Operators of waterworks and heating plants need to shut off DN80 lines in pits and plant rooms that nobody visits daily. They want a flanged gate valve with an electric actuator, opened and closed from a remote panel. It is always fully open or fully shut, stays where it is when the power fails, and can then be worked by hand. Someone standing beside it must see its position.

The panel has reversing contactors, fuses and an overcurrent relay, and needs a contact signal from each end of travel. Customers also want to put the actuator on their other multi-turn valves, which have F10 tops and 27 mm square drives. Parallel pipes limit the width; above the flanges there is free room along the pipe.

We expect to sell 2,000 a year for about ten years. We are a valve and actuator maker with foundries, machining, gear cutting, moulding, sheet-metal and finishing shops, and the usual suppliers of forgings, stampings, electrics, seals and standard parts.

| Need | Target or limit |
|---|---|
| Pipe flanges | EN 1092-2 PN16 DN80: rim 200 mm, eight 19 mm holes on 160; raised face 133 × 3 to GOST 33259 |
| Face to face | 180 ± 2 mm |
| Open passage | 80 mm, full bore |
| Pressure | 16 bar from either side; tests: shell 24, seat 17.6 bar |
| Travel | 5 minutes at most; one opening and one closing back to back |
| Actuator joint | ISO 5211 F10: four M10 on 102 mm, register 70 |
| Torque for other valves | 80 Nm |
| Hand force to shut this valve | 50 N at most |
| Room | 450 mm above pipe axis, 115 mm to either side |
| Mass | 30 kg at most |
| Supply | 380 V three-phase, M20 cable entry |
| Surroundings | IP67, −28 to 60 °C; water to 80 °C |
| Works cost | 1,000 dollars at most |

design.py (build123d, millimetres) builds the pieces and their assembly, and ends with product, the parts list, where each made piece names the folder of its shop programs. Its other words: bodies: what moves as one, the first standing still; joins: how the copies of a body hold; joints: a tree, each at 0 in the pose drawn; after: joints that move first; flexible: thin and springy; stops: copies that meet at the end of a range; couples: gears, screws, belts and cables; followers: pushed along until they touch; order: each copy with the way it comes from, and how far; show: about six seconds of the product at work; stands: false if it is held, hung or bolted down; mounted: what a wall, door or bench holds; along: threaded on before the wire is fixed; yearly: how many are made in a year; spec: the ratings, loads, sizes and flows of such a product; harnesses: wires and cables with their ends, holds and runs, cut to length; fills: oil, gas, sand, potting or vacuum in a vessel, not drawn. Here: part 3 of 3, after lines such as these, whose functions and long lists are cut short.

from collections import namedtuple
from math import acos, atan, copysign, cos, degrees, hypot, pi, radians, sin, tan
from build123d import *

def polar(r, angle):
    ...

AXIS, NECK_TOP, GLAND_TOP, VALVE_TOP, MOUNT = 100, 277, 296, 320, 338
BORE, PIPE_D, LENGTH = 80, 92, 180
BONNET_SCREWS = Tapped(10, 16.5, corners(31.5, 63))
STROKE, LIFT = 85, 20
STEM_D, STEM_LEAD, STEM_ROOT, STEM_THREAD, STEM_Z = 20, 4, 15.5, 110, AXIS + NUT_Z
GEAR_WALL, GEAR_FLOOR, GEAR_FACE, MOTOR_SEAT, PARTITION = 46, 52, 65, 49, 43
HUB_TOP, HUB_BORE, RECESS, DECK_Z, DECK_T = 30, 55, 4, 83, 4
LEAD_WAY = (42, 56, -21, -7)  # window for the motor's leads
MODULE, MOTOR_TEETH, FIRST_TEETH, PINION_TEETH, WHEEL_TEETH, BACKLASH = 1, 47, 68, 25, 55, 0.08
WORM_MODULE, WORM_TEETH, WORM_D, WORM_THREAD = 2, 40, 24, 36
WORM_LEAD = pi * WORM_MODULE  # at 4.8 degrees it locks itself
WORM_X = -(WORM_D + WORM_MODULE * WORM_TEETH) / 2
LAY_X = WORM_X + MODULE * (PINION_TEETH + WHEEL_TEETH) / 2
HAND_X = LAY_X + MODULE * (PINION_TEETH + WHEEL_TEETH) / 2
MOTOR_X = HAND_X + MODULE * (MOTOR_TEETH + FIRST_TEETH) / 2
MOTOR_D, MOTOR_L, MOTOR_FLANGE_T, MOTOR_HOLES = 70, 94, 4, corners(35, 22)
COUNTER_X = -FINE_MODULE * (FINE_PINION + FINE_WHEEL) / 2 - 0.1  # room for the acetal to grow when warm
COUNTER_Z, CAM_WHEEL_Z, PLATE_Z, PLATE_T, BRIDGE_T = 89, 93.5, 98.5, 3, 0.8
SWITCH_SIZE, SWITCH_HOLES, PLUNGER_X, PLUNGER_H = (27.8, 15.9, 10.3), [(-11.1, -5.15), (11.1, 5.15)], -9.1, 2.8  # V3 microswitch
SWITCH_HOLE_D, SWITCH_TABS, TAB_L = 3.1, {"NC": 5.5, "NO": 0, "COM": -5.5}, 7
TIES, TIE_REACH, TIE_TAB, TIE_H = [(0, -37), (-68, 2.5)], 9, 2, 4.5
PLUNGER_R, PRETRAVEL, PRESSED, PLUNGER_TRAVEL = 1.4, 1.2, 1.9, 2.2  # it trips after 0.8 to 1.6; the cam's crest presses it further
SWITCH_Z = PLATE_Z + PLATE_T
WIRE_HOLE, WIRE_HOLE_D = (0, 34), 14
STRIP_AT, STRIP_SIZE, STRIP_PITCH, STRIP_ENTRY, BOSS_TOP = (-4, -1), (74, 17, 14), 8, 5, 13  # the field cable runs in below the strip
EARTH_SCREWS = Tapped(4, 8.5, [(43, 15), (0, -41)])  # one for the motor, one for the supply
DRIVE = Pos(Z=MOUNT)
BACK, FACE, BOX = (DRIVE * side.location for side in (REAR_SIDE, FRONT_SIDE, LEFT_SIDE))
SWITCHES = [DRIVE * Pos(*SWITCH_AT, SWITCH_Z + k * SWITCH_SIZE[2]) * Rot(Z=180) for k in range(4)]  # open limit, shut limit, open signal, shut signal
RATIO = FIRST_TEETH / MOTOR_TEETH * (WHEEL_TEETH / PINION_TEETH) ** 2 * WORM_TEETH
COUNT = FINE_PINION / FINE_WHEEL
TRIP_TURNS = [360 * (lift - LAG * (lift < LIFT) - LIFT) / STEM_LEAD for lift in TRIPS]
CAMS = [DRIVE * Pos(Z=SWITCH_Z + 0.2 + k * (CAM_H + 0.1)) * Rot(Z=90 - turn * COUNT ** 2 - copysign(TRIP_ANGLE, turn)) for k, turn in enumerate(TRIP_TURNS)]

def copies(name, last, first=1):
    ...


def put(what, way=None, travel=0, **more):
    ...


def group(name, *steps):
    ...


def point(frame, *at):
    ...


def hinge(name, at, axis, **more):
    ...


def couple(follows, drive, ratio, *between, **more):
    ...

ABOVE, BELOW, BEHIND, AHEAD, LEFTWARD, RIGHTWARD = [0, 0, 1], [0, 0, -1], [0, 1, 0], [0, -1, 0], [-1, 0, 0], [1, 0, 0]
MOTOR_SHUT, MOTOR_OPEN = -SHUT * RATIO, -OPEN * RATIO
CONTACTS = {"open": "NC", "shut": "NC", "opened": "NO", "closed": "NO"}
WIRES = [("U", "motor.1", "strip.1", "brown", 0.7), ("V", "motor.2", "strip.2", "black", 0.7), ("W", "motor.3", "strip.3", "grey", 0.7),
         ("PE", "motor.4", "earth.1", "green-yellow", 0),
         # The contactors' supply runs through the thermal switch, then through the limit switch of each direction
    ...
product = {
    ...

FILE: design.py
    # Studs, set screws and the screws inside that have no lock washer are set with thread-locker, which is listed only for the studs
    "joins": [
        ["Wedge rubber-1", "Wedge core-1", "overmould"], ["Wedge rubber-1", "Stem nut-1", "overmould"],
        *[[plug, "Bonnet-1", "glue"] for plug in copies("Screw plug", 4)], ["Rating plate-1", "Housing-1", "glue"],
        *[[stud, "Housing-1", "glue"] for stud in copies("Stud", 2)],
        *[[piece, "Housing-1", "press"] for piece in ["Lower bush-1", *copies("Gear bush", 2), *copies("Dowel", 4)]],
        *[[*pair, "press"] for pair in [
            ("Gear bush-3", "Gear cover-1"), ("Hand bush-1", "Gear cover-1"), ("Port cap-1", "Gear cover-1"), ("Upper bush-1", "Deck-1"), ("Counter pin-1", "Deck-1"),
            ("First wheel-1", "First pinion-1"), ("Pinion bush-1", "First pinion-1"), ("Spur wheel-1", "Layshaft-1"), ("Spur wheel-3", "Hand shaft-1"),
            ("Seal bush-1", "Gland-1"), ("Bearing inner ring-2", "Worm-1"), ("Counter pinion-1", "Output shaft-1"), ("Cam wheel-1", "Camshaft-1"), ("Dial-1", "Camshaft-1")]],
        ["Motor pinion-1", "Motor shaft-1", "press"],  # shrunk on warm, which spares the motor's bearings
        ["Gland plug-1", "Cable gland-1", "press"],  # the gland's cap nut squeezes its seal onto the plug
        ["Wheel circlip-1", "Output shaft-1", "snap"], ["Bearing circlip-1", "Housing-1", "snap"], ["Ring key-1", "Key clip-1", "snap"],
        ["Worm clip-1", "Worm-1", "snap"], ["Wire grommet-1", "Terminal box-1", "snap"],
    ],
    "joints": [
        hinge("motor", point(BACK, MOTOR_X, 0, MOTOR_SEAT), BEHIND, range=[MOTOR_OPEN, MOTOR_SHUT]),
        *[hinge(name, point(BACK, x, 0, GEAR_FLOOR), BEHIND) for name, x in (("first gears", HAND_X), ("hand shaft", HAND_X), ("layshaft", LAY_X), ("worm", WORM_X))],
        *[hinge(name, point(DRIVE, x, 0, z), ABOVE) for name, x, z in (("output", 0, HUB_TOP), ("counter", COUNTER_X, COUNTER_Z), ("camshaft", 0, PLATE_Z))],
        {"name": "wedge", "type": "slide", "on": "frame", "moves": "wedge", "at": [0, 0, AXIS], "axis": ABOVE, "range": [-LIFT, STROKE - LIFT]},
        *[{"name": f"plunger {k}", "type": "slide", "on": "frame", "moves": f"plunger {k}", "at": point(place, PLUNGER_X, 8, 5), "axis": BEHIND, "range": [0, PLUNGER_TRAVEL]}
          for k, place in enumerate(SWITCHES, 1)],
    ],
    "couples": [
        couple("first gears", "motor", -MOTOR_TEETH / FIRST_TEETH, "First wheel-1", "Motor pinion-1"),
        couple("layshaft", "first gears", -PINION_TEETH / WHEEL_TEETH, "Spur wheel-1", "First pinion-1"),
        couple("hand shaft", "layshaft", -PINION_TEETH / WHEEL_TEETH, "Spur wheel-3", "Layshaft-1"),
        couple("worm", "layshaft", -PINION_TEETH / WHEEL_TEETH, "Spur wheel-2", "Layshaft-1"),
        couple("output", "worm", 1 / WORM_TEETH, "Worm wheel-1", "Worm-1"),
        couple("wedge", "output", STEM_LEAD / 360, "Stem nut-1", "Stem-1", left=True),
        couple("counter", "output", -COUNT, "Counter wheel-1", "Counter pinion-1"),
        couple("camshaft", "counter", -COUNT, "Cam wheel-1", "Counter wheel-1"),
    ],
    "followers": [{"joint": f"plunger {k}", "between": [f"Switch plunger-{k}", f"Cam-{k}"], "toward": -1} for k in range(1, 5)],
    # The limit switches cut the motor short of these stops
    "stops": [{"joint": "wedge", "at": -LIFT, "between": ["Wedge rubber-1", "Body-1"]},
              {"joint": "wedge", "at": STROKE - LIFT, "between": ["Wedge rubber-1", "Bonnet-1"]}],
    "order": [
        put("Body-1"), put("Bonnet gasket-1", ABOVE, 20),
        group("top flange", put("Top flange-1"), put(copies("Flange bolt", 4), BELOW, 70)),
        group("wedge", put("Wedge core-1"), put("Stem nut-1", RIGHTWARD, 50), put("Wedge rubber-1", RIGHTWARD, 60)),  # the rubber is cured onto both
        group("gland", put("Gland-1"), put("Seal bush-1", BELOW, 45)),
        group("head", put("Bonnet-1"), put("Thrust ring-1", ABOVE, 20), put("Stem-1", ABOVE, 150),
              *[put(name, ABOVE, 70) for name in copies("Stem O-ring", 3)], put("Neck O-ring-1", ABOVE, 85), put("@gland", ABOVE, 90),
              put("@top flange", ABOVE, 65), put(copies("Neck screw", 2), ABOVE, 70), put("@wedge", BELOW, 60, lead=-STEM_LEAD, at=[0, 0, STEM_Z])),
        put("@head", ABOVE, 140), *[put(name, path=[[0, 0, 40], [0, y, 0]]) for name, (_, y) in zip(copies("Bonnet screw", 4), BONNET_SCREWS.places)],
        put(copies("Screw plug", 4), in_place="poured"),
        put("Stem key-1", path=[[8, 0, 0], [0, 0, 40]]), put("Adapter-1", ABOVE, 40), put("Spacer-1", ABOVE, 60),
        group("output", put("Output shaft-1"), put("Output O-ring-1", BELOW, 15), put("Wheel key-1", RIGHTWARD, 25), put("Worm wheel-1", ABOVE, 65), put("Wheel circlip-1", ABOVE, 30)),
        group("deck", put("Deck-1"), put("Upper bush-1", BELOW, 20), put("Counter pin-1", ABOVE, 25)),
        group("motor", put(["Motor-1", "Motor shaft-1"]), put("Motor pinion-1", BEHIND, 20)),
        group("worm", put("Worm-1"), put(["Bearing inner ring-2", "Bearing outer ring-2"], BEHIND, 55)),
        group("first gears", put("First pinion-1"), put("First wheel-1", AHEAD, 15), put("Pinion bush-1", AHEAD, 25)),
        group("hand shaft", put("Hand shaft-1"), put("Spur wheel-3", AHEAD, 40), put("Hand O-ring-1", BEHIND, 25)),
        group("layshaft", put("Layshaft-1"), put("Spur wheel-1", AHEAD, 35)),
        group("gear cover", put("Gear cover-1"), put(["Gear bush-3", "Hand bush-1"], AHEAD, 30)),
        group("switches", put("Switch plate-1"), put("Camshaft-1", ABOVE, 20), put("Cam wheel-1", BELOW, 15), *[put(name, ABOVE, 55) for name in copies("Cam", 4)],
              *[put(name, list(-place.x_axis.direction), 10) for name, place in zip(copies("Cam set screw", 4), CAMS)],
              *[put([f"Limit switch-{k}", f"Switch plunger-{k}"], BEHIND, 40) for k in range(1, 5)],
              put("Bridge-1", ABOVE, 15), put(copies("Switch screw", 2), ABOVE, 55), put("Dial-1", ABOVE, 15),
              put(copies("Tie mount", 2), ABOVE, 55), put(copies("Mount screw", 2), ABOVE, 55)),
        group("actuator", put("Housing-1"), put("Lower bush-1", ABOVE, 120), put([*copies("Gear bush", 2), *copies("Dowel", 2)], BEHIND, 30),
              put(copies("Dowel", 4, 3), ABOVE, 45), put(["Bearing inner ring-1", "Bearing outer ring-1"], BEHIND, 125), put("@output", ABOVE, 120),
              put("@worm", BEHIND, 19 * WORM_LEAD, lead=WORM_LEAD, at=point(BACK, WORM_X, 0, 0)),
              put("Bearing shim-1", BEHIND, 40), put("Bearing circlip-1", BEHIND, 40),
              put("@motor", BEHIND, 120), put(copies("Motor screw", 4), BEHIND, 35), put("@first gears", BEHIND, 40), put("@layshaft", BEHIND, 50),
              put("@hand shaft", BEHIND, 50), put("Spur wheel-2", BEHIND, 25), put("Worm clip-1", RIGHTWARD, 16),
              put("Gear gasket-1", BEHIND, 35), put("@gear cover", BEHIND, 35), put(copies("Long screw", 6), BEHIND, 45), put("Port cap-1", BEHIND, 15),
              put("@deck", ABOVE, 50), put(copies("Short screw", 4), ABOVE, 45), put("Counter pinion-1", ABOVE, 35), put("Counter wheel-1", ABOVE, 35),
              put("@switches", ABOVE, 30), put(copies("Plate screw", 4), ABOVE, 30),
              put("Box gasket-1", LEFTWARD, 15), put("Terminal box-1", LEFTWARD, 15), put(copies("Short screw", 8, 5), LEFTWARD, 45), put("Wire grommet-1", LEFTWARD, 40),
              put("Terminal strip-1", LEFTWARD, 30), put(copies("Strip screw", 2), LEFTWARD, 30), put(copies("Lock washer", 2), LEFTWARD, 30), put(copies("Earth screw", 2), LEFTWARD, 30),
              put("Cable gland-1", AHEAD, 20), put("Gland plug-1", AHEAD, 25),
              put("Lid gasket-1", LEFTWARD, 15), put("Terminal lid-1", LEFTWARD, 15), put(copies("Spring washer", 10, 7), LEFTWARD, 15), put(copies("Long screw", 10, 7), LEFTWARD, 30),
              put("Top gasket-1", ABOVE, 50), put("Top cover-1", ABOVE, 50), put(copies("Washer", 6), ABOVE, 45), put(copies("Spring washer", 6), ABOVE, 45),
              put(copies("Cover screw", 6), ABOVE, 60), put("Window O-ring-1", ABOVE, 10), put("Window-1", ABOVE, 10), put("Bezel-1", ABOVE, 15), put(copies("Bezel screw", 4), ABOVE, 20),
              put("Rating plate-1", AHEAD, 10), put(copies("Stud", 2), AHEAD, 25), put("Key clip-1", AHEAD, 25), put(copies("Lock nut", 2), AHEAD, 25), put("Ring key-1", RIGHTWARD, 105)),
        put("@actuator", ABOVE, 40),  # the flange bolts hang loose until now, and are then screwed up into the housing
    ],
    "harnesses": [{
        "name": "Actuator", "after": "Earth screw-1",
        "ends": {
            "motor": {"on": "Motor-1", "by": "lead", "at": point(BACK * Pos(X=MOTOR_X), *polar(MOTOR_D / 2, -135), sum(LEAD_WAY[2:]) / 2), "out": [-1, 0, 1], "row": BEHIND, "pitch": 1.8},
            "strip": {"on": "Terminal strip-1", "by": "ferrule", "at": point(BOX * Pos(*STRIP_AT), 0, STRIP_SIZE[1] / 2, BOSS_TOP + STRIP_ENTRY),
                      "out": ABOVE, "row": AHEAD, "pitch": STRIP_PITCH},
            "earth": {"on": "Earth screw-1", "by": "ring M4", "at": point(BOX, *EARTH_SCREWS.places[0], BOSS_TOP), "out": [0, 1, 1], "row": LEFTWARD},
            **{name: {"on": f"Limit switch-{k}", "by": "spade 4.8", "at": point(place, SWITCH_SIZE[0] / 2 + 1, (SWITCH_TABS["COM"] + SWITCH_TABS[contact]) / 2, SWITCH_SIZE[2] / 2),
                      "out": LEFTWARD, "pins": {tab: point(place, SWITCH_SIZE[0] / 2 + 1, SWITCH_TABS[tab], SWITCH_SIZE[2] / 2) for tab in ("COM", contact)}}
               for k, (place, (name, contact)) in enumerate(zip(SWITCHES, CONTACTS.items()), 1)},
        },
        "holds": {**{f"tie{k}": {"tie": f"Tie mount-{k}", "at": point(DRIVE, x, y, SWITCH_Z + TIE_H + 3), "along": LEFTWARD} for k, (x, y) in enumerate(TIES, 1)},
                  "fork": {"at": point(BOX, WIRE_HOLE[0], WIRE_HOLE[1] - 3, 14), "along": [-1, 0, -1]}},
        "runs": [["motor", 80, point(DRIVE, 48, -14, 100), "tie1", 85, "tie2", 55, point(BOX, *WIRE_HOLE, 0), "fork", 21, "strip"], ["fork", 39, "earth"],
                 *[[name, length, "tie2"] for name, length in zip(CONTACTS, (50, 50, 55, 60))]],
        "wires": [[net, start, end, f"0.5 mm2 PTFE 600 V {colour}", amps] for net, start, end, colour, amps in WIRES],
    }],
    "show": [{"move": {"motor": -TRIP_TURNS[0] * RATIO}, "seconds": 2.5, "steady": True}, {"move": {"motor": -TRIP_TURNS[1] * RATIO}, "seconds": 3.5, "steady": True}],
    "fills": [{"in": "Housing-1", "of": "synthetic worm gear grease NLGI 1", "litres": 0.25}],  # round the worm and on the spur gears
    "stands": False,
    "mounted": ["Body-1"],
    "spec": {
        "size": [277, 205, 502], "grams": 26800, "volts": 380, "watts": 180, "ip": 67, "rpm": 1400, "celsius": [-28, 60],
        "mates": [*[["Body-1", "PN16 flange 80", [side * LENGTH / 2, 0, AXIS], [side, 0, 0]] for side in (1, -1)],
                  ["Top flange-1", "F10 valve top"], ["Housing-1", "F10 actuator"], ["Stem-1", "keyed shaft 18"], ["Adapter-1", "keyed hub 18"]],
        "work": [{"drive": "motor", "by": "motor", "out": "wedge", "travel": STROKE, "newtons": 4000, "rated": 1200}],  # running thrust; at the shut limit about 13 kN and 50 Nm
        "loads": [{"in": "Body-1", "bar": 16}, {"joint": "output", "newton_metres": 100}],
        "flows": [{"of": "water", "bar": 16, "in": [5 - LENGTH / 2, 0, AXIS], "out": [LENGTH / 2 - 5, 0, AXIS],
                   "open": {"motor": MOTOR_OPEN}, "shut": {"motor": MOTOR_SHUT}, "bore": BORE}],
    },
}
